**Background**

Hospital, university and industrial laboratories keep reagents and boxed samples at about -20 °C. They need an upright, single-door laboratory freezer that stands in the room, is opened many times a day with a gloved hand, and never warms the samples by its own running.

**Goals**

- Chamber of at least 580 litres.
- Room for 200 standard cryoboxes, 133 x 133 x 52 mm and 0.4 kg each, on shelves that come out without tools and carry 30 kg each.
- Any setting from -25 to -15 °C, in rooms up to 32 °C.
- Door opens with at most 80 N, closes by itself, stops at 90 degrees and locks. The stop takes a 150 N push at the handle.
- Alarms for warm chamber, open door and lost power, with a contact for the building's system.
- A closable way in for a 20 mm bundle of the customer's probe leads.

**Constraints**

- Rolls through a doorway 760 mm wide and 2,030 mm high in the clear; stays put when the door is pulled.
- At most 1,100 mm deep over everything, and 180 kg empty.
- One 115 V, 15 A outlet.
- Laboratory safety rules: a flammable refrigerant charge of at most 150 g; no toppling on a 10 degree slope with the door open.
- Wiped with detergent and 70% ethanol.
- 3,000 a year. A mid-priced product: cost matters, but after sample safety.
- The maker has sheet-metal, welding, painting, foaming, tube and refrigeration shops, and buys machined, cast, moulded, extruded, rubber and electronic parts from regular suppliers.

# The design

**What the doorway leaves for the chamber**

The doorway fixes the cabinet. I take 711 mm outside width, which leaves about 24 mm a side in the 760 mm opening. A chamber 610 wide, 723 deep and 1,473 high holds 650 litres.

That leaves about 49 mm of polyurethane foam in the side walls. With 70 mm walls in the same outside, the chamber shrinks to 568 x 702 x 1,431 mm, or 571 litres, under the target. Widening the cabinet by 40 mm instead leaves less than 5 mm a side in the doorway.

The heat gain follows: 5.3 m² mean surface x 0.023 W/mK / 0.049 m x 57 K is about 142 W at -25 °C in a 32 °C room. A 25 W heater round the door frame adds to it.

**Cold walls, and the machine on the roof**

A fan-blown evaporator keeps itself clear of frost by heating, and each defrost warms the air round the samples. I put the evaporator behind the liner instead. The walls cool the air and no defrost cycle warms it; the price is defrosting by hand.

The machinery could stand below or above the chamber. Below, it steadies the cabinet, but the 358 mm deck lifts the top shelf from about 1,280 to 1,640 mm and the condenser breathes floor dust. I put it on the roof and accept a high centre of mass. Two M8 nuts in the top of the back let the installer tie the cabinet to the wall.

**Getting 300 W out through the liner**

The evaporator is 9.5 x 0.7 mm copper tube, about 20 m of it, running round the back and both sides with passes 130 mm apart. It comes in five lengths, because our bender takes 6 m at most. That costs four brazed couplings in the foam, so the coil is leak-tested before foaming. At 20.7 bar test pressure the hoop stress is 2.07 x 8.8 / 1.4 = 13 MPa.

A bought variable-speed propane set gives 300 W at -30 °C, against 167 W of gain in the worst room. A capillary of 0.8 mm bore meters the liquid. It is soldered for 1.1 m along the suction pipe, so the returning gas cools the liquid. An upright accumulator keeps about 120 ml of liquid from the compressor.

**A warm steel front round a cold steel box**

Steel running from liner to shell would carry cold to the door frame. The liner edge therefore stops about 24 mm from the shell's front flange, and extruded PVC strips bridge the gap. They snap on the flange and hold the liner in a slot. The flange stays steel, for the gasket's magnets, and the heater behind it keeps it dry.

**Shell and sheet metal**

The side panels are 0.91 mm steel. Base and roof are 1.9 mm trays, since they carry castors, hinges and the cooling set. Plates 6.35 mm thick, tapped M6, back the castor and hinge bolts. At 3,000 a year I laser-cut or punch and fold the sheet; press tools for panels this size have few pieces to pay for them. Large blanks are brushed, because they don't fit the tumbler. The foam bonds shell and liner into one stiff box.

**Shelves for full boxes**

Four wire shelves hang on slotted stainless standards by hooked clips. I plan for sixteen boxes in a layer, four by four; four layers make 256 boxes in all, at 25.6 kg a shelf.

The 266 mm between shelves also lets someone stack a fifth layer, and a fifth row just fits in the depth. Either makes 32 kg, which is over the 30 kg asked for, and both make 40 kg. I rate the shelf for that, 392 N spread evenly. Half of it on each 9.5 mm side rod, over 615 mm between clips, gives 196 x 615 / 8 / 85 = 177 MPa, against 235 MPa yield, but clips and welds have to be tested. Reagent bottles can weigh still more, so a label on the chamber's right wall, above the top shelf, gives the limit of 40 kg a shelf.

**A door that shuts itself and stops hard**

The door is a folded steel pan with a 1 mm vacuum-formed ABS inner skin and foam between. Two 1.9 mm steel channels hold its bow to an estimated 1.3 mm when the cold skin shrinks.

It turns on a pin above and a bought 5 N m spring cartridge without hold-open below. The magnets hold at about 20 N a metre over 4.3 m of gasket. At the handle that is 86 x 334 / 591 = 49 N, plus 8 N from the spring: 57 N. A sprung relief port lets air in after the door shuts, so suction doesn't add to the pull for long.

A push of 150 N at the handle, 591 mm from the pivot, makes 89 N m. A check strap 200 mm out would see only 440 N, but it would hang in the doorway, where the shelves pass the open door's gasket by about 2 mm. I put the stop in the upper hinge, 21 mm from the pivot, and accept 4.2 kN there. A hardened 10 mm pin takes it at 4,220 x 9.4 / 98 = 404 MPa in bending. This is why the upper hinge is 12.7 mm plate and its three bolts stand far apart.

The handle is a gravity die casting with a rubber grip cured on, leaving 45 mm for a gloved hand. A bought cam lock raises its cam 8 mm behind a keeper on the roof.

**Controls, air and mains**

The control panel sits in a moulded recess in the header, tilted 15 degrees down towards the reader. One unbroken foil covers display and keys, so wiping them doesn't wet the board. A battery keeps the alarms alive when power fails, and terminals at the back serve the building's system.

Room air enters the lid through a washable filter, passes a baffle and the condenser, and leaves through the back. Ahead of the baffle the machine space holds no mains. Apart from the frame heater in the foam, the mains parts sit behind it or in a box on the back.

**Bought parts**

Cooling set, inverter, supply, castors, lock, spring cartridge, switches, probes and the relief port are bought complete. A 155 kg cabinet with 100 kg of samples puts about 64 kg on each castor if all four share it. On an uneven floor two opposite castors can carry nearly everything, about 128 kg each, which is too much for 100 kg castors. Chamber floor and shelves filled to 40 kg each make it (155 + 5 x 40) / 2 = 178 kg, and the 155 kg is an estimate, so I specify all four castors at 200 kg. At that load a 5 mm axle would see 1,962 x 27.5 / 8 / 12.3 = 548 MPa; the 8 mm axles see 1,962 x 27.5 / 8 / 50.3 = 134 MPa. Wheels and swivels are to be tested at 200 kg. If they fail, taller ones have 31 mm to spare in the doorway.

**Order of assembly**

1. Weld and paint the shell; fit backing plates, frame heater and PVC strips.
2. Weld the liner, lay on the tested evaporator, and slide both into the strips' slots.
3. Rivet on the back, fit the ports, foam, and seal the strips' inner edge.
4. Bolt on the cooling set, braze and charge. Fit standards, probes, load label and shelves.
5. Foam the door; then fit handle, lock, cartridge, stop plate and gasket, which can all come out again. Hang the door and bolt on the castors, the fixed pair in front with its pedals forward.
6. Fit inverter, baffle, deck sides, header, back, electrical box and lid. Test earth, cooling and alarms.

**Check against the brief**

- Volume: met, 650 litres against 580.
- Boxes and shelf load: 256 boxes against 200, met. At 30 kg a shelf the rods see 177 x 30 / 40 = 133 MPa against 235. A fifth layer and row make 40 kg, which the rods carry; clips and welds are to be tested with it. The shelves lift off their clips by hand.
- Temperature: to be tested. Capacity is 1.8 times the worst gain, but at -25 °C only 5 K is left between chamber and a -30 °C evaporator. Whether the walls take up enough heat across that has to be worked out; if not, the evaporator must run colder.
- No warming cycles: met; frost is removed by hand.
- Opening force: 57 N worked from an estimated magnet pull; to be tested. Suction of 23 x 591 / 334 / 0.98 m² = 42 Pa would use up the 23 N left to 80, so the relief port's flap must open below that.
- Self-closing: to be tested, also for wear of hinge, cartridge and gasket over many openings a day. A cartridge with hold-open would keep the door on the stop until it got a light push. This one has none, and pulls there too, with 5 / 0.591 = 8 N at the handle. Lifting out shelves takes both hands and leaves only about 2 mm beside the gasket. For that a rubber wedge, rising from 50 to 80 mm, is to come with every freezer, but isn't in the model yet: pushed under the open door from its inner side, where the gap to the floor is 67 mm, it keeps the door on the stop. Whoever loads boxes holds the door against about 8 N.
- 90 degree stop: the pin is strong enough, at 404 MPa against a tensile strength of over 2,000 at 60 HRC. The stop plate's bolts hold an estimated 100 N m by friction against 89, which is thin; to be tested. If they slip, a dowel must lock the plate to its backing.
- Lock: met, with 8 mm of cam behind the keeper.
- Alarms: provided; to be tested.
- Probe way: met for the size, 25.4 mm bore for a 20 mm bundle. Plug and bung close it when empty; with leads in it, the gap round them has to be packed on site. Butyl putty for that, the same that seals the freezer's own leads, has yet to be added to the parts list.
- Doorway: met, 711 mm wide and 1,999 mm high over filter and screw heads, in 760 x 2,030 mm. On a front castor that swivels, the pedal could turn to stand 72 mm past the side and catch the door frame. The front forks are therefore welded fast with wheel and pedal to the front, which keeps the tipping angle, and the rear pair steers. Its wheels, both turned outwards, make the width 2 x (318 + 22 + 25) = 730 mm, which still passes.
- Depth: met within 1,100 mm, 963 mm over the handle and the rear box's screw heads, about 975 mm with the cord hanging behind, and about 980 mm to the wall with the wall tie's brackets.
- Mass: estimated at 155 kg; to be weighed.
- Supply: met, 330 W / 115 V = 2.9 A in running, or about 5 A if the inverter's power factor is only 0.6, and the inlet is fused at 10 A.
- Refrigerant: to be settled when charging, within 150 g. That isn't shown yet: the coil holds about a litre, and 150 g of propane are only about 0.26 litres of liquid. The charge has to be worked out before release; if it is too much, the coil needs thinner tube.
- Slope: estimated to tip at 12 degrees with the door open, or 11.7 on castors 31 mm taller, with the centre of mass about 1.1 m up; to be tested. Empty, a push of about 200 N at the top may tip it, hence the wall tie. Two steel brackets for it, folded to a Z and 80 mm deep to clear the rear box and the cord, are meant to come with every freezer with their M8 screws, and still have to be drawn. Their wall flanges stand out past the cabinet's sides, where a screwdriver reaches them from the front, and the installer fastens them before use.
- Staying put: the front brakes hold an estimated 66 N against 57 N; to be tested. They fall short of the 80 N that the door may take, so they need a stiffer spring.
- Cleaning: the coated and plastic surfaces are to be tested with ethanol.
- Cost: not costed; open until the bought parts are quoted and the shop hours reckoned.

design.py (build123d, millimetres) builds the pieces and their assembly, and ends with product, the parts list, where each made piece names the folder of its shop programs. Its other words: bodies: what moves as one, the first standing still; joins: how the copies of a body hold; joints: a tree, each at 0 in the pose drawn; stops: copies that meet at the end of a range; followers: pushed along until they touch; springs: their two ends; cables: drawn only; order: each copy with the way it comes from, and how far; show: about six seconds of the product at work; bends: pressed aside as the other moves; in_place: wound, tied or threaded where it sits; carries: the load of its use; yearly: how many are made in a year; spec: the ratings, loads, sizes and flows of such a product. Part 1 of 3:

FILE: design.py
"""Upright -20 C laboratory freezer, 650 L: cold-wall cabinet, self-closing door, machine deck on the roof."""
import math
from functools import cache

from build123d import *


# Sheet gauges; bends have an inside radius of one thickness, but for the liner's coves
T_LINER, T, T_RAIL, T_CLIP, T_TRAY, T_STOP, T_PLATE, T_HINGE = 0.76, 0.91, 1.21, 1.52, 1.9, 4.76, 6.35, 12.7
PILOT, CLEAR, M6_CLEAR, GROMMET_HOLE, GROMMET_BORE, POUR_D = 3.6, 4.8, 6.6, 20, 15, 12
RIVET_HOLE, NUT_HOLE, M8_NUT_HOLE = 4.3, 6.2, 11.2  # blind rivets 4 and rivet nuts M4 and M8, with room for the powder
NUT_HEAD, SPACER = 1, 8

# Cabinet: its front face lies on y = 0
W, D, H = 711, 775, 1996
BOTTOM, TOP = 63, 1638
MID = (BOTTOM + TOP) / 2
IN_W, IN_D, IN_H = 610, 723, 1473
CEILING = MID + IN_H / 2
FRAME = 9  # from the chamber wall to the steel front flange
FLANGE, REAR_FLANGE = 22, 30
LINER_FRONT, LINER_R, BREAKER_D = 25, 15, 40
PORT_Z, ACCESS_X, RELIEF_X, PORT_BORE, PORT_D = 1465, -200, -50, 25.4, 30.4
PORT_L, PORT_RIM, PORT_FLANGE, PORT_ROOT = D + T - IN_D + 2, 21, 2, 0.9
LEAD_X, LEAD_Y, HEATER_X, HEATER_Y = -280, 690, 215, 260  # ways through the roof
HEATER_TAIL, HEATER_PITCH = 60, 5  # its ends above the roof
CASTOR_X, CASTOR_Y, CASTOR_PITCH, WHEEL_D, TRAIL, AXLE_D = 318, 82, 48, 50, 22, 8
PEDAL_X, PEDAL_Z, PEDAL_L, PEDAL_W, PEDAL_DROP, PEDAL_SWING, SHOE_L = -48, -20, 62, 24.4, 19, 15, 9.2
FORK_GAP, FORK_T, NOSE_L, NOSE_R = 25, 2.5, 13, 1.5
PLUNGER_T, PLUNGER_RIB, PLUNGER_SEAT, PLUNGER_ROOM, POCKET_MOUTH = 9.8, 2, 4.5, 1.5, 18
BRAKE_SPRING_D, BRAKE_SPRING_WIRE, BRAKE_SPRING_L, BRAKE_SPRING_FREE = 9.6, 1.8, 11.5, 13.5

# Door
DOOR_W, DOOR_T, DOOR_Y, DOOR_BOTTOM, DOOR_TOP = 700, 43, -60, 67, 1626
DOOR_H, DOOR_MID = DOOR_TOP - DOOR_BOTTOM, (DOOR_TOP + DOOR_BOTTOM) / 2
DOOR_RETURN, SKIN, DIKE, SERVICE_D = 12.5, 1, 15, 14
STIFFENER_W, STIFFENER_D, STIFFENER_L, STIFFENER_Z = 25, DOOR_T - 2 * T - 0.3, 1340, 910
PIVOT_X, PIVOT_Y, SWING = 334, -39, 90
STOP_R, STOP_ANGLE, STOP_D, STOP_BORE = 21, -75, 10, 9.98
PIN_D, PIN_SEAT, BUSH_D, CARTRIDGE_D, SQUARE, SQUARE_HOLE = 10, 12, 12, 22, 7, 7.1
LOWER_HOLES = [(335, 15), (310, 30), (285, 15)]
UPPER_HOLES = [*LOWER_HOLES[::2], (CASTOR_X - CASTOR_PITCH / 2, CASTOR_Y + CASTOR_PITCH / 2)]  # far apart, for the stop's torque
DOOR_HOLES, STOP_HOLES = [(-35, 0), (-53, 0)], [(7, 13), (-35, 0), (-57, 0)]  # from the pivot
HANDLE_X, HANDLE_Z, HANDLE_L, HANDLE_W, HANDLE_OUT = -257, 1099, 352, 20, 62
BAND, GRIP_T, INLAY_W, INLAY_L = 6.5, 10, 5.5, 292
LEG_LEAN = 0.75  # brings the inside of the handle's legs to 3 degrees, where the die's halves shut
HANDLE_PITCH, HANDLE_THREAD, HANDLE_DRILL, SPINE_W, SPINE_H, INLAY_T = 335, 15, 19, 13, 5, 3
LOCK_X, LOCK_Z, BARREL_D, BARREL_FLAT, BARREL_L, CAM = -263, 1583, 19, 16, 20, 53.5
KEY_IN, KEY_EYE, RING_D = 16, 23, 16
SWITCH_X, SWITCH_FOOT, SWITCH_TRAVEL, OVERTRAVEL = -15, 4, 4, 3
SWITCH_Y = DOOR_Y + DOOR_T - SWITCH_FOOT  # only the door's rear edge holds the wedge up, so it drops as the gasket parts

# Sections round the door opening: (outward from the chamber wall, y)
SEAL, SQUEEZE = 20, 1.3  # the gasket's middle, inboard of the pivot; it is drawn free, and the shut door presses it from 12.3 to 11 high


def about_seal(half):
    return [(SEAL + x, y) for x, y in half] + [(SEAL - x, y) for x, y in reversed(half)]


def breaker(t):
    """A barb snaps behind the shell's flange, t thick; a slot takes the liner's edge."""
    f, y = FRAME, LINER_FRONT - 0.2
    barb = [(f - 0.2, 0), (f - 0.2, t + 0.2), (f + 0.4, t + 0.2), (f - 0.6, t + 4), (f - 1.6, t + 4), (f - 1.6, 0)]
    slot = [(0, y - 1.8), (2.8, y - 1.8), (2.8, y + 8), (1.8, y + 8), (1, y + 5), (1, y), (0, y)]
    return [(-2, -2), (f - 4, -2), (f + 2, -0.6), (f + 2, 0), *barb, (0, 0), *slot, (0, BREAKER_D), (-2, BREAKER_D)]


RETAINER = about_seal([(9, -16), (9, -11), (1.7, -11), (1.7, -12.1), (7.9, -12.1), (7.9, -14.9)])
GASKET = about_seal([(0.7, -14.6), (2.3, -12.1), (1.5, -12.1), (1.5, -11), (9, -11), (9, -10), (5.6, -10), (12, -6.8), (12, -6.1),
                     (5.6, SQUEEZE - 4.2), (5.6, SQUEEZE - 0.6), (5, SQUEEZE)])
BELLOWS = about_seal([(4.3, -10), (11.3, -6.45), (4.3, SQUEEZE - 4.2)])
MAGNET = about_seal([(5, SQUEEZE - 3.6), (5, SQUEEZE - 0.6)])
STRIP = about_seal([(4.75, SQUEEZE - 3.1), (4.75, SQUEEZE - 0.6)])

# Header and control panel
HEAD_W, HEAD_D, HEAD_BOTTOM, SLOPE_H, SLOPE_D = 704, 92, 1640, 52, 21
HEAD_H = H - HEAD_BOTTOM
BEZEL_X, BEZEL_Z, BEZEL_W, BEZEL_H, BEZEL_R, RIM, WALL = 169, 1774, 308, 102, 22, 9.5, 2.2
BEZEL_LIP = 5
PANEL_Y, PANEL_Z, PANEL_W, PANEL_H, TILT = -69, 1787, 284, 57, 15
DISPLAY_X, DISPLAY_W, DISPLAY_H, BAR_X, KEYS_X, KEY_PITCH = 3, 49, 19, -35, 53, 14.5
OVERLAY_X, OVERLAY_W, OVERLAY_H, FOIL, EMBOSS = 12.5, 161, 54, 0.3, 0.8
KEY_FLANGE, KEY_PLAY, KEY_TRAVEL, TACT_H = 1.2, 0.4, 0.25, 9.5  # a key takes up its play, then the switch's travel
BOARD_X, BOARD_W, BOARD_H, BOARD_T = 10, 170, 76, 1.6
BOARD_Z = -WALL - KEY_FLANGE - KEY_PLAY - TACT_H - BOARD_T
BOARD_HOLES = [(x, y) for x in (-65, 75) for y in (-20, 20)]
SOCKETS = {"supply": -52, "battery": -37, "key": -21, "door": -5, "air": 10, "bottle": 25, "inverter": 40, "remote": 72}  # along x
SOCKET_Y, SOCKET_PITCH, POWER_PITCH, POWER_SOCKETS = -32, 2.5, 3.96, ("supply", "battery")  # JST XH, and VH for power

# Shelving
RAIL_W, RAIL_D, RAIL_L, RAIL_Z, RAIL_X, RAIL_Y = 20, NUT_HEAD + SPACER + T_RAIL, 1280, 835, 265, 90
SLOT_PITCH, SLOT_L, SLOT_W, SLOT_EYE, SLOTS = 25.4, 11, 2, 4.5, 24
SHELF_SLOTS = (-16, -5, 6, 17)
ROD, WIRE, WIRES, WIRE_PITCH, SHELF_W, SHELF_D, SHELF_R, LEDGE = 9.525, 3.6, 24, 23.5, 574, 660, 20, 7
WIRE_Z = (ROD + WIRE) / 2 - 0.03  # the welds set down
CRADLE = ((IN_W - SHELF_W) / 2 - RAIL_D, LEDGE + ROD / 2 - 1.5)  # where the shelf's frame lies in a clip
SHELF_Y = IN_D - RAIL_D - CRADLE[0] - SHELF_D / 2
GUARD_L, GUARD_H, GUARD_D, GUARD_Y, GUARD_Z = 200, 65, 25, 495, 555
BOTTLE_D, BOTTLE_H, BOTTLE_X, BOTTLE_Z = 38, 95, 195, 270

# Refrigeration
TUBE, TUBE_WALL, LOOPS, PASS_PITCH, PASS_TOP, PASS_FRONT, RISER_Y = 9.525, 0.7, 5, 130, 1530, 60, 750
TUBE_R = LINER_R + T_LINER + TUBE / 2
CAPILLARY, CAPILLARY_WALL, CAPILLARY_R, CAPILLARY_Y, EXCHANGER_L = 2, 0.6, 8, 660, 1100
UNIT_W, UNIT_D, UNIT_H, UNIT_Y, UNIT_Z, FAN_D, POT_W, POT_D, POT_H = 320, 430, 260, 390, TOP + 1.5, 200, 205, 160, 180
STUB_X, STUB_Y, LIQUID_D, LIQUID_Z, SUCTION_Z = 147, UNIT_Y + UNIT_D / 2, 6.35, 80, 140
INLET_X, INLET_Z, RETURN_X = 85, TOP + 25, 109
ACCUMULATOR_D, ACCUMULATOR_L, ACCUMULATOR_Z, STANDPIPE, SOCKET = 40, 200, TOP + 62, 135, 12
BAFFLE_Y, DUCT = UNIT_Y - UNIT_D / 2 - 2, 220
WRAP = 9  # insulation on the cold pipe above the roof
VENT_L, VENT_W, VENT_PITCH, INTAKE_Y = 60, 8, (66, 13), BAFFLE_Y / 2 + 3

# Electrical box on the back
BOX_W, BOX_H, BOX_D, BOX_X, BOX_Z, EAR = 250, 252, 62, 155, 1476, 18
CONDUIT_X, CONDUIT_Y, CONDUIT_Z, CONDUIT_R = 250, D + 34, 1680, 22

# Ways that a piece's z may point
UP, DOWN, FRONT, RIGHT = Rot(0, 0, 0), Rot(180, 0, 0), Rot(90, 0, 0), Rot(0, 0, 90) * Rot(90, 0, 0)
REAR, LEFT = Rot(0, 0, 180) * FRONT, Rot(0, 0, -90) * FRONT
OVER, TURNED = Rot(0, 180, 0), Rot(0, 0, 180)
LOW, HIGH = (Align.CENTER, Align.CENTER, Align.MIN), (Align.CENTER, Align.CENTER, Align.MAX)


def spots(way, xs, ys, zs):
    return [Pos(x, y, z) * way for x in xs for y in ys for z in zs]


def both(size):
    return -size, size


# Where the pieces stand
CABINET, BASE, ROOF = Pos(0, 0, MID), Pos(0, 0, BOTTOM), Pos(0, 0, TOP) * OVER
SIDES = [Pos(W / 2, 0, MID), Pos(-W / 2, 0, MID) * OVER]
BACK = Pos(0, D, MID) * REAR
LINER_FLOOR, LINER_CEILING = Pos(0, 0, MID - IN_H / 2), Pos(0, 0, CEILING) * OVER
JAMBS = [Pos(IN_W / 2, 0, MID), Pos(-IN_W / 2, 0, MID) * OVER]
LINTELS = [Pos(0, 0, CEILING) * Rot(0, -90, 0), Pos(0, 0, MID - IN_H / 2) * Rot(0, 90, 0)]
PLATE_Z = T_TRAY + T_PLATE / 2
CORNERS = [Pos(CASTOR_X, CASTOR_Y, BOTTOM + PLATE_Z), Pos(-CASTOR_X, CASTOR_Y, BOTTOM + PLATE_Z) * OVER,
           Pos(CASTOR_X, D - CASTOR_Y, BOTTOM + PLATE_Z) * DOWN, Pos(-CASTOR_X, D - CASTOR_Y, BOTTOM + PLATE_Z) * TURNED,
           Pos(CASTOR_X, CASTOR_Y, TOP - PLATE_Z)]
FRONT_CASTORS = spots(Rot(0, 0, 90), both(CASTOR_X), [CASTOR_Y], [BOTTOM])
REAR_CASTORS = [Pos(-CASTOR_X, D - CASTOR_Y, BOTTOM) * TURNED, Pos(CASTOR_X, D - CASTOR_Y, BOTTOM)]
LEVELS = [Pos(0, 0, PASS_TOP - 2 * k * PASS_PITCH) for k in range(LOOPS)]
COUPLINGS = [level * Pos(-10, RISER_Y, 0) * RIGHT for level in LEVELS[1:]]
CABINET_POUR, DOOR_POUR = Pos(-150, D + T, MID) * REAR, Pos(0, DOOR_Y + DOOR_T / 2, DOOR_BOTTOM) * DOWN
FOAM_VENTS = spots(REAR, both(315), [D + T], (MID - 700, MID + 700))
ACCESS, RELIEF = spots(REAR, (ACCESS_X, RELIEF_X), [D + T], [PORT_Z])
DOOR, DOOR_SKIN = Pos(0, DOOR_Y, DOOR_MID), Pos(0, DOOR_Y + DOOR_T, MID) * REAR
STIFFENERS = [Pos(DOOR_W / 2 - T, DOOR_Y + T, STIFFENER_Z), Pos(T - DOOR_W / 2, DOOR_Y + T, STIFFENER_Z) * OVER]
UPPER_PIVOT, LOWER_PIVOT = spots(UP, [PIVOT_X], [PIVOT_Y], (DOOR_TOP, DOOR_BOTTOM))
STOP_BACKING, DOOR_PLATE = UPPER_PIVOT * Pos(0, 0, -T - T_PLATE), LOWER_PIVOT * Pos(0, 0, T)
UPPER_HINGE, LOWER_HINGE = spots(UP, [PIVOT_X], [PIVOT_Y], (TOP, BOTTOM - T_PLATE))
STOP_PIN = UPPER_PIVOT * Rot(0, 0, STOP_ANGLE) * Pos(STOP_R, 0, 0.5)
HANDLE, LOCK = Pos(HANDLE_X, DOOR_Y, HANDLE_Z) * FRONT, Pos(LOCK_X, DOOR_Y, LOCK_Z) * FRONT
HANDLE_PLATE, KEEPER = HANDLE * Pos(0, 0, -T - T_TRAY), Pos(LOCK_X, 0, TOP)
SERVICE_HOLES = [*spots(REAR, [HANDLE_X], [DOOR_Y + DOOR_T + SKIN + DIKE], [HANDLE_Z + z for z in both(HANDLE_PITCH / 2)]),
                 Pos(LOCK_X, DOOR_Y + DOOR_T + SKIN, LOCK_Z) * REAR]  # to the screws of handle and cam
HEADER = Pos(0, 0, HEAD_BOTTOM + HEAD_H / 2)
HEADER_ENDS = [HEADER * Pos(HEAD_W / 2, 0, 0), HEADER * Pos(-HEAD_W / 2, 0, 0) * OVER]
RECESS, PANEL = Pos(BEZEL_X, -HEAD_D, BEZEL_Z) * FRONT, Pos(BEZEL_X, PANEL_Y, PANEL_Z) * Rot(90 + TILT, 0, 0)
BOARD, KEY_SWITCH = PANEL * Pos(0, 0, BOARD_Z), PANEL * Pos(-125, -6, 0)
BUTTONS = [PANEL * Pos(KEYS_X, KEY_PITCH, 0), PANEL * Pos(KEYS_X, -KEY_PITCH, 0) * TURNED, PANEL * Pos(KEYS_X, 0, 0)]
DOOR_SWITCH = Pos(SWITCH_X, SWITCH_Y, HEAD_BOTTOM)
DECK_SIDES = [Pos(W / 2, D / 2, TOP), Pos(-W / 2, D / 2, TOP) * TURNED]
DECK_BACK, LID, BAFFLE, UNIT = Pos(0, D, TOP), Pos(0, 0, H), Pos(0, BAFFLE_Y, TOP), Pos(0, UNIT_Y, UNIT_Z)
BOX = Pos(BOX_X, D + T + NUT_HEAD, BOX_Z) * REAR
SUPPLY, INVERTER = BOX * Pos(50, -30, BOX_D - T) * OVER * Rot(0, 0, 90), Pos(195, 400, TOP)
ACCUMULATOR, INLET_END = Pos(STUB_X, RISER_Y, ACCUMULATOR_Z), Pos(INLET_X, RISER_Y, INLET_Z)
HEATER_END = Pos(HEATER_X, HEATER_Y, TOP + HEATER_TAIL)
INLET, BATTERY, PLUG = Pos(270, D + T, 1875) * REAR, Pos(200, BAFFLE_Y, 1760) * FRONT, Pos(100, 820, 13) * RIGHT
EARTHS = spots(UP, [230], (700, 670, 640), [TOP])  # the first takes the cord's earth alone
BONDS = {"Electrical box-1": BOX * Pos(0, 60, BOX_D - T) * OVER, "Deck back-1": Pos(295, D, 1770) * FRONT * Rot(0, 0, -90),
         "Lid-1": Pos(180, 600, H - T) * DOWN * Rot(0, 0, -90), "Deck side-1": Pos(W / 2 - T, D - 130, 1840) * LEFT,
         "Header-1": Pos(-100, T - HEAD_D, 1800) * REAR, "Deck side-2": Pos(T - W / 2, 130, 1840) * RIGHT * TURNED,
         "Back panel-1": Pos(BOX_X + 70, D + T, BOX_Z) * REAR}
TAGS = [stud * Pos(0, 0, 0.8) for stud in [*EARTHS, *BONDS.values()]]
RAILS = [*spots(FRONT, both(RAIL_X), [IN_D], [RAIL_Z]), Pos(-IN_W / 2, RAIL_Y, RAIL_Z) * RIGHT, Pos(IN_W / 2, RAIL_Y, RAIL_Z) * LEFT]
CLIP_SEAT = SLOT_L / 2 + math.sqrt(SLOT_EYE**2 - T_CLIP**2) / 2
CLIPS = [rail * Pos(0, k * SLOT_PITCH - CLIP_SEAT, RAIL_D) * Rot(0, -90, 0) for k in SHELF_SLOTS for rail in RAILS]
SHELVES = [Pos(0, SHELF_Y, RAIL_Z + k * SLOT_PITCH - CLIP_SEAT + CRADLE[1]) for k in SHELF_SLOTS]
CRYOBOX = SHELVES[2] * Pos(-120, -220, WIRE_Z + WIRE / 2)
GUARD, HOLDER = Pos(NUT_HEAD - IN_W / 2, GUARD_Y, GUARD_Z) * RIGHT, Pos(BOTTLE_X, IN_D - NUT_HEAD, BOTTLE_Z)
GUARD_HOLES = [GUARD * Pos(x, GUARD_H / 2, GUARD_D / 2) * Rot(-90, 0, 0) for x in range(84, -85, -24)]
BOTTLE = HOLDER * Pos(0, -28, T)
GROMMETS = [Pos(LEAD_X, LEAD_Y, CEILING) * DOWN, Pos(270, BAFFLE_Y, 1690) * FRONT, Pos(CONDUIT_X, D + T, CONDUIT_Z) * REAR,
            Pos(CONDUIT_X, CONDUIT_Y, BOX_Z + BOX_H / 2)]
ALARM_TERMINALS = Pos(270, D + T, 1940) * REAR  # the remote alarm's contacts
ROOF_GROMMETS = [Pos(LEAD_X, LEAD_Y, TOP), Pos(HEATER_X, HEATER_Y, TOP)]
LOAD_LABEL = Pos(IN_W / 2, 120, CEILING - 32) * LEFT  # above the top shelf's boxes
LEAD_CLIPS = [*spots(FRONT, [BOTTLE_X], [IN_D], (550, 950)), *spots(RIGHT, [-IN_W / 2], [LEAD_Y - 20], (1200, 1450))]

# Fasteners, each on the face that its head bears on
FLANGE_X = W / 2 - FLANGE / 2
SIDE_RIVETS = spots(REAR, both(FLANGE_X), [D + T], [MID + 360 * k for k in range(-2, 3)])
TRAY_RIVETS = spots(REAR, (-240, 0, 240), [D + T], (BOTTOM + 13, TOP - 13))
RAIL_SCREWS = [rail * Pos(0, y, RAIL_D) for rail in RAILS for y in (10 - RAIL_L / 2, 0, RAIL_L / 2 - 10)]
GUARD_SCREWS = [GUARD * Pos(0, y, T) for y in both(GUARD_H / 2 + 9)]
HOLDER_SCREWS = [HOLDER * Pos(x, -T, 30) * FRONT for x in both(14)]
BOX_SCREWS = [BOX * Pos(x, y, T) for x in both(BOX_W / 2 + EAR / 2) for y in both(100)]
FOOT_SCREWS = spots(UP, both(322), (130, D / 2, D - 130), [TOP + T])
BAFFLE_SCREWS = spots(UP, both(250), [BAFFLE_Y - 13], [TOP + T])
KEEPER_SCREWS = spots(UP, [LOCK_X], (16, 36), [TOP + T_TRAY])
INVERTER_SCREWS = [INVERTER * Pos(0, y, 2) for y in both(92)]
HEADER_SCREWS = spots(REAR, both(342), [NUT_HEAD + T], (HEAD_BOTTOM + 58, H - 58))
DECK_SCREWS = spots(REAR, both(FLANGE_X), [D + T], (TOP + 90, H - 90))
LID_SCREWS = spots(UP, both(FLANGE_X), (60, D / 2, D - 60), [H])
ROOF_SCREWS = FOOT_SCREWS + BAFFLE_SCREWS + KEEPER_SCREWS + INVERTER_SCREWS
SCREWS = GUARD_SCREWS + HOLDER_SCREWS + BOX_SCREWS + DECK_SCREWS + LID_SCREWS


def seats(screws, stack=T):
    """Where the rivet nuts of these screws sit in their sheet."""
    return [screw * Pos(0, 0, -stack - NUT_HEAD) for screw in screws]


LINER_NUTS = seats(RAIL_SCREWS, T_RAIL + SPACER) + seats(GUARD_SCREWS + HOLDER_SCREWS)
SHEET_NUTS = LINER_NUTS + seats(BOX_SCREWS + DECK_SCREWS + LID_SCREWS + HEADER_SCREWS)
CASTOR_BOLTS = [c * p for c in FRONT_CASTORS + REAR_CASTORS for p in spots(DOWN, both(CASTOR_PITCH / 2), both(CASTOR_PITCH / 2), [-2.5])]
UPPER_BOLTS = [Pos(x, y, TOP + T_HINGE) for x, y in UPPER_HOLES]
LOWER_BOLTS = [Pos(x, y, BOTTOM - T_PLATE) * DOWN for x, y in LOWER_HOLES]
STOP_BOLTS = [UPPER_PIVOT * Pos(x, y, T_STOP) for x, y in STOP_HOLES]
CARTRIDGE_BOLTS = [LOWER_PIVOT * Pos(x, y, -2) * DOWN for x, y in DOOR_HOLES]
BOLTS = CASTOR_BOLTS + LOWER_BOLTS + STOP_BOLTS + CARTRIDGE_BOLTS
RIVET_NUTS = spots(UP, both(145), (UNIT_Y - 185, UNIT_Y + 185), [TOP])
WALL_TIES = spots(REAR, both(285), [D + T], [TOP - 17])  # M8, where the installer ties the cabinet to the wall against tipping
HANDLE_SCREWS = [HANDLE_PLATE * Pos(0, y, 0) * DOWN for y in both(HANDLE_PITCH / 2)]
STUDS = [RECESS * Pos(x, y, -T) * DOWN for x in both(BEZEL_W / 2 + 9) for y in both(30)]
SUPPLY_SCREWS = [SUPPLY * Pos(x, 0, -T) * DOWN for x in both(27.5)]


# Features that many pieces share
def folded(plane, points, t, start, end, radius=None):
    """Sheet whose middle runs through points, from start to end along the plane's normal."""
    with BuildPart() as sheet:
        with BuildSketch(plane.offset(start)):
            with BuildLine():
                FilletPolyline(*points, radius=(radius or t) + t / 2)
            trace(line_width=t)
        extrude(amount=end - start)
    return sheet.part


def mirrored(points):
    """A profile that is symmetric about its second axis, from one half."""
    return [(-a, b) for a, b in reversed(points)] + points


def block(xs, ys, zs, mode=Mode.ADD):
    with Locations(Pos(*(sum(span) / 2 for span in (xs, ys, zs)))):
        Box(*(abs(b - a) for a, b in (xs, ys, zs)), mode=mode)


def pierce(home, places, d, depth=34):
    """Holes at places of the product, in the piece that stands at home."""
    with Locations(*[home.inverse() * place for place in places]):
        Cylinder(d / 2, depth, mode=Mode.SUBTRACT)


def bent(points, radius, d, wall=0):
    with BuildPart() as tube:
        with BuildLine() as path:
            FilletPolyline(*points, radius=radius)
        with BuildSketch(Plane(points[0], z_dir=Vector(points[1]) - Vector(points[0]))):
            Circle(d / 2)
            if wall:
                Circle(d / 2 - wall, mode=Mode.SUBTRACT)
        sweep(path=path.wire())
    return tube.part


def turned(*points):
    """A solid of revolution about z through (radius, z)."""
    with BuildPart() as part:
        with BuildSketch(Plane.XZ):
            Polygon(*points, align=None)
        revolve(axis=Axis.Z)
    return part.part


def mitred(length, outline, *hollows):
    """One side of a frame round the door opening."""
    with BuildPart() as side:
        with BuildSketch():
            Polygon(*outline, align=None)
            for hollow in hollows:
                Polygon(*hollow, align=None, mode=Mode.SUBTRACT)
        extrude(amount=length, both=True)
        split(bisect_by=Plane((0, 0, length / 2), z_dir=(1, 0, -1)))
        split(bisect_by=Plane((0, 0, -length / 2), z_dir=(1, 0, 1)))
    return side.part


def double_d():
    with BuildSketch() as hole:
        Circle(BARREL_D / 2 + 0.1)
        Rectangle(2 * BARREL_D, BARREL_FLAT + 0.2, mode=Mode.INTERSECT)
    return hole.sketch


def pour_stub():
    return turned((0, 0), (POUR_D / 2, 0), (POUR_D / 2, -2), (0, -2))


def largest(part):
    return Part([part.solids().sort_by(SortBy.VOLUME)[-1]])


# Cabinet
@cache
def make_side_panel():
    lip = (W - IN_W) / 2 - FRAME
    with BuildPart() as side:
        add(folded(Plane.XY, [(-lip, T / 2), (-T / 2, T / 2), (-T / 2, D - T / 2), (-FLANGE, D - T / 2)], T, BOTTOM - MID, TOP - MID))
        pierce(SIDES[0], SIDE_RIVETS, RIVET_HOLE)
    return side.part


def tray():
    t, lip = T_TRAY, (TOP - BOTTOM - IN_H) / 2 - FRAME
    x, mouth = W / 2 - T - t / 2, IN_W / 2 + FRAME - 0.1
    with BuildPart() as pan:
        add(folded(Plane.XZ, mirrored([(x, t / 2), (x, FLANGE)]), t, 2 * t - D, -2 * t))
        add(folded(Plane.YZ, [(t / 2, lip), (t / 2, t / 2), (D - t / 2, t / 2), (D - t / 2, REAR_FLANGE)], t, *both(mouth)))
    return pan.part


@cache
def make_base():
    with BuildPart() as base:
        add(tray())
        pierce(BASE, CASTOR_BOLTS + LOWER_BOLTS, M6_CLEAR)
        pierce(BASE, TRAY_RIVETS, RIVET_HOLE)
    return base.part


@cache
def make_roof():
    with BuildPart() as roof:
        add(tray())
        pierce(ROOF, UPPER_BOLTS, M6_CLEAR)
        pierce(ROOF, TRAY_RIVETS, RIVET_HOLE)
        pierce(ROOF, ROOF_SCREWS, PILOT)
        pierce(ROOF, RIVET_NUTS + WALL_TIES, M8_NUT_HOLE)
        pierce(ROOF, ROOF_GROMMETS, GROMMET_HOLE)
        with BuildSketch():  # the evaporator's two ends and the capillary slide in from the back
            for left, right in ((INLET_X - 7, RETURN_X + 4), (STUB_X - 10, STUB_X + 7)):
                with Locations((-(left + right) / 2, D)):
                    RectangleRounded(right - left, 2 * (D - RISER_Y + 7), 3)
        extrude(amount=REAR_FLANGE, mode=Mode.SUBTRACT)
    return roof.part


@cache
def make_back_panel():
    with BuildPart() as back:
        Box(W - 6, TOP - BOTTOM - 6, T, align=LOW)
        pierce(BACK, SIDE_RIVETS + TRAY_RIVETS, RIVET_HOLE)
        pierce(BACK, BOX_SCREWS, NUT_HOLE)
        pierce(BACK, WALL_TIES, M8_NUT_HOLE)
        pierce(BACK, [CABINET_POUR], POUR_D)
        pierce(BACK, FOAM_VENTS, 3)
        pierce(BACK, [ACCESS], PORT_D + 2 * PORT_ROOT)  # clears the round under the sleeve's flange
        pierce(BACK, [RELIEF], PORT_D + 0.4)
    return back.part


CORNER_HOLES = [(x, y) for x in both(CASTOR_PITCH / 2) for y in both(CASTOR_PITCH / 2)] + [(x - CASTOR_X, y - CASTOR_Y) for x, y in LOWER_HOLES]


@cache
def make_corner_plate():  # tapped M6 for castor and hinge
    with BuildPart() as plate:
        with BuildSketch():
            with Locations((-5.5, -21.5)):
                RectangleRounded(75, 111, 4)
            with Locations(*CORNER_HOLES):
                Circle(3, mode=Mode.SUBTRACT)
        extrude(amount=T_PLATE / 2, both=True)
    return plate.part


@cache
def make_liner():
    t = T_LINER
    half = [(IN_W / 2 + t / 2, IN_D + t / 2), (IN_W / 2 + t / 2, LINER_FRONT)]
    with BuildPart() as liner:
        add(folded(Plane.XY, mirrored(half), t, *both(IN_H / 2), LINER_R))
        pierce(CABINET, LINER_NUTS, NUT_HOLE)
        pierce(CABINET, [port * Pos(0, 0, IN_D - D) for port in (ACCESS, RELIEF)], PORT_D + 0.4)
    return liner.part


@cache
def make_liner_floor():  # reaches past the liner's walls and coves, which stand on it and are welded tight all along
    t, ledge, lip = T_LINER, 4, 12
    x, y = IN_W / 2 + ledge, IN_D + ledge
    with BuildPart() as pan:
        add(folded(Plane.XZ, mirrored([(x, -t / 2), (x, -lip)]), t, -IN_D - t, -BREAKER_D))
        add(folded(Plane.YZ, [(LINER_FRONT, -t / 2), (y, -t / 2), (y, -lip)], t, *both(IN_W / 2 + t)))
    return pan.part


@cache
def make_liner_ceiling():
    with BuildPart() as pan:
        add(make_liner_floor())
        pierce(LINER_CEILING, GROMMETS[:1], GROMMET_HOLE)
    return pan.part


@cache
def make_side_breaker():
    return mitred(IN_H, breaker(T))


@cache
def make_end_breaker():
    return mitred(IN_W, breaker(T_TRAY))


def make_liner_seal():  # closes the breakers' edge to the liner all round, and ramps water out over it
    with BuildPart() as bead:
        block(both(IN_W / 2), (BREAKER_D, BREAKER_D + 6), both(IN_H / 2))
        for y, high in ((BREAKER_D, 2), (BREAKER_D + 6, 0.5)):
            with BuildSketch(Plane.XZ.offset(-y)):
                Rectangle(IN_W - 2 * high, IN_H - 2 * high)
        loft(mode=Mode.SUBTRACT)
    return bead.part


def loop_path():
    """Two passes round three walls of the liner; both ends stand off the back for their couplings."""
    x, y = IN_W / 2 + T_LINER + TUBE / 2, IN_D + T_LINER + TUBE / 2
    half = [(0, RISER_Y, 0), (40, RISER_Y, 0), (100, y, 0), (x, y, 0), (x, PASS_FRONT, 0), (x, PASS_FRONT, -PASS_PITCH), (x, y, -PASS_PITCH)]
    return half + [(-a, b, -2 * PASS_PITCH - z) for a, b, z in reversed(half)]


def inlet_path():
    """Down through the roof, then the first two passes."""
    passes = loop_path()[3:]
    return [(INLET_X, RISER_Y, INLET_Z - PASS_TOP), (INLET_X, RISER_Y, 0), (INLET_X + 60, passes[0][1], 0), *passes]


def riser_path():
    """The last two passes, then up through the roof."""
    z = ACCUMULATOR_Z + SOCKET - LEVELS[-1].position.Z
    return [*loop_path()[:-1], (STUB_X, RISER_Y, -2 * PASS_PITCH), (STUB_X, RISER_Y, z)]


def link_path():
    top, y, z = ACCUMULATOR_Z + ACCUMULATOR_L, STUB_Y + 65, UNIT_Z + SUCTION_Z
    return [(STUB_X, RISER_Y, top - SOCKET), (STUB_X, RISER_Y, top + 40), (STUB_X, y, top + 40), (STUB_X, y, z), (STUB_X, STUB_Y, z)]


def capillary_path():
    """From the liquid line across the roof, down the suction riser against the gas, and up again to the evaporator's inlet."""
    x, liquid, low, high = STUB_X - (TUBE + CAPILLARY) / 2 + 0.02, UNIT_Z + LIQUID_Z, TOP - EXCHANGER_L, INLET_Z + 32
    across = [(-STUB_X, STUB_Y + 6, liquid), (-STUB_X, CAPILLARY_Y, liquid), (-STUB_X, CAPILLARY_Y, TOP + 6), (x, CAPILLARY_Y, TOP + 6)]
    return across + [(a, RISER_Y, z) for a, z in ((x, TOP + 6), (x, low), (RETURN_X, low), (RETURN_X, high), (INLET_X, high), (INLET_X, INLET_Z + 6))]


def make_evaporator_loop():  # foil-taped to the liner in heat-conducting paste, helium-tested before the foam; in lengths under 6 m
    return bent(loop_path(), TUBE_R, TUBE, TUBE_WALL)


def make_evaporator_inlet():
    return bent(inlet_path(), TUBE_R, TUBE, TUBE_WALL)


def make_suction_riser():
    return bent(riser_path(), TUBE_R, TUBE, TUBE_WALL)


def make_suction_link():  # from the accumulator to the compressor
    return bent(link_path(), TUBE_R, TUBE, TUBE_WALL)


def make_capillary():  # soldered to the suction riser, it cools the liquid and dries the returning gas
    return bent(capillary_path(), CAPILLARY_R, CAPILLARY, CAPILLARY_WALL)


def frame_heater(d):
    x, z, y = IN_W / 2 + SEAL, IN_H / 2 + SEAL, T_TRAY + 1.5
    lead = lambda at: [(at, HEATER_Y, TOP - MID + HEATER_TAIL), (at, HEATER_Y, z), (at, y, z)]
    left, right = (lead(HEATER_X + dx) for dx in both(HEATER_PITCH / 2))
    return bent(right + [(x, y, z), (x, y, -z), (-x, y, -z), (-x, y, z)] + left[::-1], 8, d)


def make_frame_heater():  # foil-taped behind the front flanges, it keeps the gasket's seat dry; its cold tails rise behind the baffle
    return frame_heater(3)


def make_cabinet_foam():
    buried = [*[p * make_side_panel() for p in SIDES], BASE * make_base(), ROOF * make_roof(), CABINET * make_liner(),
              LINER_FLOOR * make_liner_floor(), LINER_CEILING * make_liner_ceiling(), *[p * make_corner_plate() for p in CORNERS],
              *[p * make_side_breaker() for p in JAMBS], *[p * make_end_breaker() for p in LINTELS]]
    loop = bent(loop_path(), TUBE_R, TUBE + 0.2)
    tubes = [*[p * loop for p in LEVELS[1:-1]], LEVELS[0] * bent(inlet_path(), TUBE_R, TUBE + 0.2), LEVELS[-1] * bent(riser_path(), TUBE_R, TUBE + 0.2),
             bent(capillary_path(), CAPILLARY_R, CAPILLARY + 1)]
    with BuildPart() as foam:
        block(both(W / 2 - T), (T, D), both(TOP - MID - T_TRAY))
        with BuildSketch():
            RectangleRounded(IN_W + T_LINER, 2 * IN_D + T_LINER, LINER_R + T_LINER / 2)
        extrude(amount=IN_H / 2, both=True, mode=Mode.SUBTRACT)
        for out, ys in ((FRAME + 0.4, (0, T_TRAY + 0.2)), (2.8, (LINER_FRONT - 2, LINER_FRONT + 7.8))):  # the breakers' barbs and slots
            block(both(IN_W / 2 + out), ys, both(IN_H / 2 + out), Mode.SUBTRACT)
        add([CABINET.inverse() * piece for piece in buried], mode=Mode.SUBTRACT)
        pierce(CABINET, [p * Pos(0, 0, 10) for p in COUPLINGS], TUBE + 1.7, 20.2)
        add([CABINET.inverse() * tube for tube in tubes] + [frame_heater(3.2)], mode=Mode.SUBTRACT)
        add(CABINET.inverse() * CABINET_POUR * pour_stub())
        pierce(CABINET, [ACCESS, RELIEF], PORT_D, 120)
        pierce(CABINET, ROOF_GROMMETS[:1], GROMMET_HOLE + 6, 120)
        pierce(CABINET, ROOF_GROMMETS[1:], GROMMET_HOLE + 3, 12)
        pierce(CABINET, RIVET_NUTS + WALL_TIES, M8_NUT_HOLE + 0.4, 44)
        pierce(CABINET, CASTOR_BOLTS + UPPER_BOLTS + LOWER_BOLTS, M6_CLEAR, 54)
        pierce(CABINET, SIDE_RIVETS + TRAY_RIVETS + LINER_NUTS + seats(BOX_SCREWS), NUT_HOLE + 0.4, 22)
        pierce(CABINET, ROOF_SCREWS, CLEAR)
    return largest(foam.part)


def make_port_sleeve():  # access port
    with BuildPart() as sleeve:
        add(turned((PORT_BORE / 2, -PORT_L), (PORT_D / 2 - 0.6, -PORT_L), (PORT_D / 2, 0), (PORT_RIM, 0), (PORT_RIM - 0.05, PORT_FLANGE),
                   (PORT_BORE / 2 + 1.1, PORT_FLANGE)))
        _, root, mouth = (rims.sort_by(SortBy.RADIUS)[0] for rims in sleeve.edges().filter_by(GeomType.CIRCLE).group_by(Axis.Z))
        fillet(root, PORT_ROOT)
        fillet(mouth, 3 * PORT_ROOT)
    return sleeve.part


def make_port_plug():
    r, z = PORT_BORE / 2, PORT_FLANGE
    return turned((r - 3, -20), (r - 0.4, -20), (r + 1.2, -16), (r + 1.55, z), (18, z), (17.8, z + 4), (0, z + 4), (0, z), (r - 3.6, z))


def make_port_bung():  # fills the sleeve's cold end
    return turned((0, -PORT_L), (PORT_BORE / 2 + 0.3, -PORT_L), (PORT_BORE / 2 + 1, -20), (0, -20))


# Shelving and probes
def make_standard():
    t = T_RAIL
    with BuildPart() as rail:
        add(folded(Plane.XZ, mirrored([(RAIL_W / 2 - t / 2, RAIL_D - t / 2), (RAIL_W / 2 - t / 2, 0)]), t, *both(RAIL_L / 2)))
        with BuildSketch():
            with Locations(*[(0, k * SLOT_PITCH) for k in range(-SLOTS, SLOTS + 1) if k]):
                Rectangle(SLOT_W, SLOT_L)
                with GridLocations(0, SLOT_L, 1, 2):
                    Circle(SLOT_EYE / 2)
        extrude(amount=RAIL_D, mode=Mode.SUBTRACT)
        pierce(RAILS[0], RAIL_SCREWS[:3], CLEAR)
    return rail.part


CLIP = [(0, 0), (0, -10), (3, -10), (17, 3), (17, LEDGE + 4), (13.5, LEDGE + 4), (12, LEDGE), (-6, LEDGE), (-6, -5),
        (-T_RAIL - 0.7, -5), (-T_RAIL - 0.1, 0)]


def make_shelf_clip():  # hooks down behind the slot; the nose keeps the shelf on
    with BuildPart() as clip:
        with BuildSketch() as outline:
            Polygon(*CLIP, align=None)
            fillet([v for v in outline.vertices() if abs(v.Y) > 1], 1)
            with Locations((CRADLE[0], CRADLE[1] + 0.1)):
                Circle(ROD / 2 + 0.1, mode=Mode.SUBTRACT)
        extrude(amount=T_CLIP / 2, both=True)
    return clip.part


def shelf_path():
    x, y = SHELF_W / 2, SHELF_D / 2
    return [(0.05, y, 0), (x, y, 0), (x, -y, 0), (-x, -y, 0), (-x, y, 0), (-0.05, y, 0)]


def make_shelf_frame():  # butt-welded at the back
    return bent(shelf_path(), SHELF_R, ROD)


def make_shelf_bar():
    with BuildPart() as bar:
        Cylinder(ROD / 2, SHELF_W - ROD)
    return bar.part


def make_shelf_wire():
    with BuildPart() as wire:
        Cylinder(WIRE / 2, SHELF_D + ROD)
    return wire.part


def make_probe_guard():
    y = GUARD_H / 2 - T / 2
    with BuildPart() as guard:
        add(folded(Plane.YZ, mirrored([(y, GUARD_D - T / 2), (y, T / 2), (y + EAR, T / 2)]), T, *both(GUARD_L / 2)))
        with BuildSketch():
            with GridLocations(18, 8, 10, 6):
                SlotOverall(13, 3)
        extrude(amount=GUARD_D, mode=Mode.SUBTRACT)
        pierce(GUARD, GUARD_HOLES, 6, 4)
        pierce(GUARD, GUARD_SCREWS, CLEAR)
    return guard.part


def make_bottle_holder():
    with BuildPart() as holder:
        add(folded(Plane.YZ, [(-54, T / 2), (-T / 2, T / 2), (-T / 2, 60), (-54, 60)], T, *both(26)))
        pierce(HOLDER, [BOTTLE * Pos(0, 0, 60)], BOTTLE_D + 1)
        pierce(HOLDER, HOLDER_SCREWS, CLEAR)
    return holder.part


def make_load_label():  # 40 kg a shelf
    with BuildPart() as label:
        Box(120, 40, 0.2, align=LOW)
    return label.part


# Door
@cache
def make_door_pan():
    x, z, y = DOOR_W / 2, DOOR_H / 2, DOOR_T - T / 2
    with BuildPart() as pan:
        add(folded(Plane((0, 0, 0), (0, 0, 1), (-1, 0, 0)), mirrored([(z - T / 2, T / 2), (z - T / 2, DOOR_T)]), T, *both(x - 2 * T)))
        add(folded(Plane.XY, mirrored([(x - T / 2, T / 2), (x - T / 2, y), (x - DOOR_RETURN, y)]), T, *both(z - 2 * T)))
        for s in (-1, 1):  # the sides run on to close the corners
            block((s * (x - T), s * x), (2 * T, DOOR_T - 2 * T), both(z))
        with BuildSketch(Plane(DOOR.inverse() * LOCK)):  # lock hole 19, 16 across flats
            add(double_d())
        extrude(amount=-T, mode=Mode.SUBTRACT)
        block((LOCK_X - 24, LOCK_X + 56), (6, BARREL_L + 3), (z - T, z), Mode.SUBTRACT)  # way in for the lock's nut and cam; its rear edge backs the cam
        pierce(DOOR, HANDLE_SCREWS, 5.5)
        pierce(DOOR, [DOOR_POUR], POUR_D)
        pierce(DOOR, [UPPER_PIVOT], BUSH_D + 1)
        pierce(DOOR, [LOWER_PIVOT], CARTRIDGE_D + 0.5)
        pierce(DOOR, STOP_BOLTS + CARTRIDGE_BOLTS, M6_CLEAR)
    return pan.part


@cache
def skin_form(t):
    """All that lies under the door's inner skin (t = 0), or under its face (t = SKIN)."""
    with BuildPart() as form:
        block(both(W / 2 + 30), both(DOOR_H / 2 + 30), (-DOOR_T, t))
        with BuildSketch(Plane.XY.offset(t)):
            RectangleRounded(IN_W - 20 + 0.83 * t, IN_H - 60 + 0.83 * t, 40 + 0.41 * t)
        extrude(amount=DIKE, taper=45)
        fillet(form.edges().group_by(Axis.Z)[-1], 16 + t)
        fillet(form.faces().filter_by(Plane.XY).sort_by(Axis.Z)[1].inner_wires()[0].edges(), 16 - t)
    return form.part


def make_door_skin():  # thin, so that it bows the door little when it shrinks in the cold
    with BuildPart() as skin:
        add(skin_form(SKIN))
        add(skin_form(0), mode=Mode.SUBTRACT)
        block(both(DOOR_W / 2 - 5), (DOOR_BOTTOM + 0.3 - MID, DOOR_TOP - 0.3 - MID), both(DOOR_T), Mode.INTERSECT)
        pierce(DOOR_SKIN, SERVICE_HOLES, SERVICE_D, 4)
    return skin.part


def make_door_stiffener():  # keeps the cold door straight on its gasket
    t, y = T_TRAY, STIFFENER_D - T_TRAY / 2
    return folded(Plane.XY, [(-STIFFENER_W, t / 2), (-t / 2, t / 2), (-t / 2, y), (-STIFFENER_W, y)], t, *both(STIFFENER_L / 2))


def backing(bore, holes):  # tapped M6
    with BuildPart() as plate:
        with BuildSketch():
            with Locations((-25.5, 1)):
                RectangleRounded(80, 36, 4)
            Circle(bore / 2, mode=Mode.SUBTRACT)
            with Locations(*holes):
                Circle(3, mode=Mode.SUBTRACT)
        extrude(amount=T_PLATE)
    return plate.part


@cache
def make_door_plate():
    return backing(CARTRIDGE_D + 0.5, DOOR_HOLES)


@cache
def make_stop_backing():
    return backing(BUSH_D + 1, STOP_HOLES)


@cache
def make_handle_plate():
    with BuildPart() as plate:
        with BuildSketch():
            RectangleRounded(50, HANDLE_L + 40, 4)
        extrude(amount=T_TRAY)
        pierce(HANDLE_PLATE, HANDLE_SCREWS, 5.5)
    return plate.part


LOCK_ROOM = (-28, 60), (-20, DOOR_TOP - LOCK_Z - 2 * T), (-30, -T)


@cache
def make_lock_cover():  # keeps the foam off the cam
    (left, right), (low, high), (back, face) = LOCK_ROOM
    z = face - T / 2
    with BuildPart() as cover:
        add(folded(Plane.XZ, [(left - 12, z), (left, z), (left, back), (right, back), (right, z), (right + 12, z)], T, -high, -low - 1.5 * T))
        add(folded(Plane.YZ, [(0, back), (low, back), (low, face)], T, left + 1.5 * T, right - 1.5 * T))
        Hole(SERVICE_D / 2)
    return cover.part


def make_door_foam():  # core pins leave the bores for the cartridge and to the screws
    buried = [DOOR * make_door_pan(), DOOR_PLATE * make_door_plate(), STOP_BACKING * make_stop_backing(),
              HANDLE_PLATE * make_handle_plate(), LOCK * make_lock_cover()]
    xs, ys, zs = LOCK_ROOM
    with BuildPart() as foam:
        block(both(DOOR_W / 2 - T), (T, 2 * DOOR_T), both(DOOR_H / 2 - T))
        add(DOOR.inverse() * DOOR_SKIN * skin_form(0), mode=Mode.INTERSECT)
        add([DOOR.inverse() * piece for piece in buried], mode=Mode.SUBTRACT)
        for s in (-1, 1):  # round the stiffeners
            x, span = DOOR_W / 2 - T, [STIFFENER_Z - DOOR_MID + z for z in both(STIFFENER_L / 2)]
            block((s * (x - STIFFENER_W), s * x), (0, DOOR_T), span, Mode.SUBTRACT)
            block((s * (x - STIFFENER_W), s * (x - 2 * T_TRAY)), (T + T_TRAY, T + STIFFENER_D - T_TRAY), span)
        block([LOCK_X + x for x in xs], (0, -zs[0]), (LOCK_Z + ys[0] - DOOR_MID, DOOR_H / 2), Mode.SUBTRACT)
        pierce(DOOR, [LOWER_PIVOT], CARTRIDGE_D + 0.6, 324)
        pierce(DOOR, [UPPER_PIVOT], BUSH_D + 1.1, 20)
        pierce(DOOR, STOP_BOLTS + CARTRIDGE_BOLTS, M6_CLEAR, 36)
        pierce(DOOR, SERVICE_HOLES, SERVICE_D + 2, 4 * DOOR_T)
        add(DOOR.inverse() * DOOR_POUR * pour_stub())
    return largest(foam.part)


def make_side_retainer():
    return mitred(IN_H, RETAINER)


def make_end_retainer():
    return mitred(IN_W, RETAINER)


def make_side_gasket():
    return mitred(IN_H, GASKET, BELLOWS, MAGNET)


def make_end_gasket():
    return mitred(IN_W, GASKET, BELLOWS, MAGNET)


def make_side_magnet():
    return mitred(IN_H - 0.2, STRIP)


def make_end_magnet():
    return mitred(IN_W - 0.2, STRIP)


def arch(inset, radius, width, lean=0):
    """The handle's outline from the side, moved in by inset and filled."""
    foot, top = HANDLE_L / 2 - inset, HANDLE_OUT - inset
    with BuildPart() as solid:
        with BuildSketch(Plane.YZ) as side:
            Polygon(*mirrored([(foot - 1.5 - lean, top), (foot + lean, 0)]), align=None)
            fillet(side.vertices().group_by(Axis.Y)[-1], radius)
        extrude(amount=width / 2, both=True)
    return solid.part


def handle_window(width):
    return arch(BAND, 21 - BAND, width, LEG_LEAN)

def handle_hull():
    with BuildPart() as hull:
        with BuildSketch(Plane.XZ):
            Polygon(*mirrored([(HANDLE_W / 2 - 1.1, HANDLE_OUT + 1), (HANDLE_W / 2, 0)]), align=None)
        extrude(amount=HANDLE_L, both=True)
        add(arch(0, 21, 2 * HANDLE_W), mode=Mode.INTERSECT)
        fillet([e for e in hull.edges() if e.center().Z > 1], 2)
    return hull.part


def handle_posts():
    with BuildPart() as posts:
        with GridLocations(0, HANDLE_PITCH, 1, 2):
            Cone(4.8, 6.4, HANDLE_OUT - BAND, align=LOW)
        add(handle_hull(), mode=Mode.INTERSECT)
    return posts.part


def spine():  # stiffens the bar inside the grip
    with BuildPart() as rib:
        with BuildSketch(Plane.XY.offset(HANDLE_OUT - BAND)):
            Rectangle(SPINE_W, HANDLE_PITCH)
        extrude(amount=-SPINE_H, taper=2)
    return rib.part


def inlay():
    """The grip's stripe in the handle's face, and the three stems that feed it."""
    with BuildPart() as stripe:
        with BuildSketch(Plane.XY.offset(HANDLE_OUT)):
            SlotOverall(INLAY_L, INLAY_W, rotation=90)
        extrude(amount=-INLAY_T, taper=3)
        with Locations(*spots(UP, [0], (-120, 0, 120), [HANDLE_OUT - INLAY_T])):
            Cone(2, 2.4, BAND + SPINE_H - INLAY_T, align=HIGH)
    return stripe.part


def handle_casting():
    with BuildPart() as casting:
        add(handle_hull())
        add(handle_window(2 * HANDLE_W), mode=Mode.SUBTRACT)
        add([handle_posts(), spine()])
        add(inlay(), mode=Mode.SUBTRACT)
    return casting.part


def make_handle():
    with BuildPart() as handle:
        add(handle_casting())
        with GridLocations(0, HANDLE_PITCH, 1, 2):  # M5
            add(turned((0, 0), (2.5, 0), (2.5, HANDLE_THREAD), (2.1, HANDLE_THREAD), (2.1, HANDLE_DRILL), (0, HANDLE_DRILL + 1.3)), mode=Mode.SUBTRACT)
    return handle.part


def make_grip():  # vulcanised on; its stripe shows in the handle's face
    with BuildPart() as grip:
        add(handle_window(HANDLE_W - 2.4))
        add(arch(BAND + GRIP_T, 3, 2 * HANDLE_W), mode=Mode.SUBTRACT)
        inside = [e for e in grip.edges() if abs(e.center().X) > 1 and 1 < e.center().Z < HANDLE_OUT - BAND - GRIP_T + 0.1
                  and abs(e.center().Y) < HANDLE_L / 2 - BAND - GRIP_T + 0.1]
        fillet(inside, 5)
        add([handle_posts(), spine()], mode=Mode.SUBTRACT)
        add(inlay())
    return grip.part


def hinge_plate(nose, tail, holes, t):
    with BuildPart() as plate:
        with BuildSketch() as outline:
            Polygon((16, -nose), (16, 78), *tail, (-59, 42), (-15, 25), (-15, 0), (-7, -nose), align=None)
            fillet(outline.vertices(), 6)
            with Locations(*[(x - PIVOT_X, y - PIVOT_Y) for x, y in holes]):
                Circle(M6_CLEAR / 2, mode=Mode.SUBTRACT)
        extrude(amount=t)
    return plate.part


def make_upper_hinge():
    with BuildPart() as hinge:
        add(hinge_plate(31, [(-27, 78), (-27, 157), (-59, 157)], UPPER_HOLES, T_HINGE))
        pierce(UPPER_HINGE, [UPPER_PIVOT], PIN_SEAT, 60)
        pierce(UPPER_HINGE, [STOP_PIN], STOP_BORE, 60)
    return hinge.part


def make_lower_hinge():
    with BuildPart() as hinge:
        add(hinge_plate(16, [(-59, 78)], LOWER_HOLES, T_PLATE))
        Box(SQUARE_HOLE, SQUARE_HOLE, 3 * T_PLATE, mode=Mode.SUBTRACT)  # holds the cartridge's spindle
    return hinge.part


PIN = [(PIN_D / 2 - 0.6, -16), (PIN_D / 2 - 0.015, -15), (PIN_D / 2 - 0.015, -4.5), (7.5, -4.5), (7.5, 0),
       (PIN_SEAT / 2 + 0.018, 0), (PIN_SEAT / 2 + 0.018, 11.8), (PIN_SEAT / 2 - 0.3, 12.6)]


def make_pivot_pin():
    return turned((0, PIN[0][1]), *PIN, (0, PIN[-1][1]))


def make_stop_plate():  # the stop pin meets the end of the slot at full swing
    play = 0.2
    with BuildPart() as plate:
        with BuildSketch() as outline:
            with Locations((-25, 1)):
                RectangleRounded(80, 40, 3)
            with BuildLine(mode=Mode.PRIVATE):
                way = CenterArc((0, 0), STOP_R, STOP_ANGLE - SWING + math.degrees(play / STOP_R), SWING + 50)
            SlotArc(way, STOP_D + 2 * play, mode=Mode.SUBTRACT)
            fillet(outline.vertices().group_by(Axis.Y)[0].sort_by(Axis.X)[-1], 1.5)
            Circle(BUSH_D / 2, mode=Mode.SUBTRACT)
            with Locations(*STOP_HOLES):
                Circle(M6_CLEAR / 2, mode=Mode.SUBTRACT)
        extrude(amount=T_STOP)
    return plate.part


def make_keeper():
    t = T_TRAY
    y = DOOR_Y + BARREL_L - 1.3 - t / 2  # 1.5 ahead of the cam
    with BuildPart() as keeper:
        add(folded(Plane.YZ, [(y, DOOR_TOP + 2.5 - TOP), (y, t / 2), (48, t / 2)], t, *both(16)))
        pierce(KEEPER, KEEPER_SCREWS, CLEAR)
    return keeper.part


# Header and controls
def header_profile():
    z, front = HEAD_H / 2 - T / 2, T / 2 - HEAD_D
    half = [(front, z - SLOPE_H), (front + SLOPE_D, z), (0, z)]
    return [(y, -z) for y, z in reversed(half)] + half


def make_header():  # folded sheet; its ends are welded in
    profile, notch = header_profile(), PIVOT_X - 60
    short = Vector(profile[1]) + (Vector(profile[2]) - Vector(profile[1])).normalized() * 1.5
    with BuildPart() as header:
        add(folded(Plane.YZ, profile, T, -HEAD_W / 2, notch))
        add(folded(Plane.YZ, [short, *profile[2:]], T, notch, HEAD_W / 2))  # open below, over the hinge
        with BuildSketch(Plane(HEADER.inverse() * RECESS)):
            RectangleRounded(BEZEL_W, BEZEL_H, BEZEL_R)
        extrude(amount=-T, mode=Mode.SUBTRACT)
        with Locations(HEADER.inverse() * DOOR_SWITCH):
            Box(12.4, 30.4, 4, mode=Mode.SUBTRACT)
    return header.part


def make_header_end():
    with BuildPart() as end:
        with BuildSketch(Plane.YZ) as outline:
            Polygon(*header_profile(), align=None)
            offset(amount=-T / 2 - 0.05, kind=Kind.INTERSECTION)
            fillet(outline.vertices().sort_by(Axis.X)[:4], T)
        extrude(amount=-T)
        block(both(2 * T), both(2 * T), both(HEAD_H), Mode.SUBTRACT)
        add(folded(Plane.XY, [(-T / 2, -20), (-T / 2, -T / 2), (-FLANGE, -T / 2)], T, *both(HEAD_H / 2 - 12)))
        pierce(HEADER_ENDS[0], HEADER_SCREWS, NUT_HOLE)
    return end.part


def button_outline(arrow, grow=0):
    with BuildSketch() as outline:
        if arrow:
            Polygon((-7.5, -4.5), (7.5, -4.5), (0, 9.5), align=None)
        else:
            Rectangle(13, 13)
        fillet(outline.vertices(), 1)
        if grow:
            offset(amount=grow)
    return outline.sketch


def readouts(grow=0):
    with BuildSketch() as outlines:
        with Locations((DISPLAY_X, 0)):
            RectangleRounded(DISPLAY_W + 2 * grow, DISPLAY_H + 2 * grow, 1 + grow)
        with Locations((BAR_X, 2)):  # the thermometer
            SlotOverall(34 + 2 * grow, 5 + 2 * grow, rotation=90)
            with Locations((0, -18)):
                Circle(6 + grow)
    return outlines.sketch


MOUTH = Plane(PANEL.inverse() * RECESS)
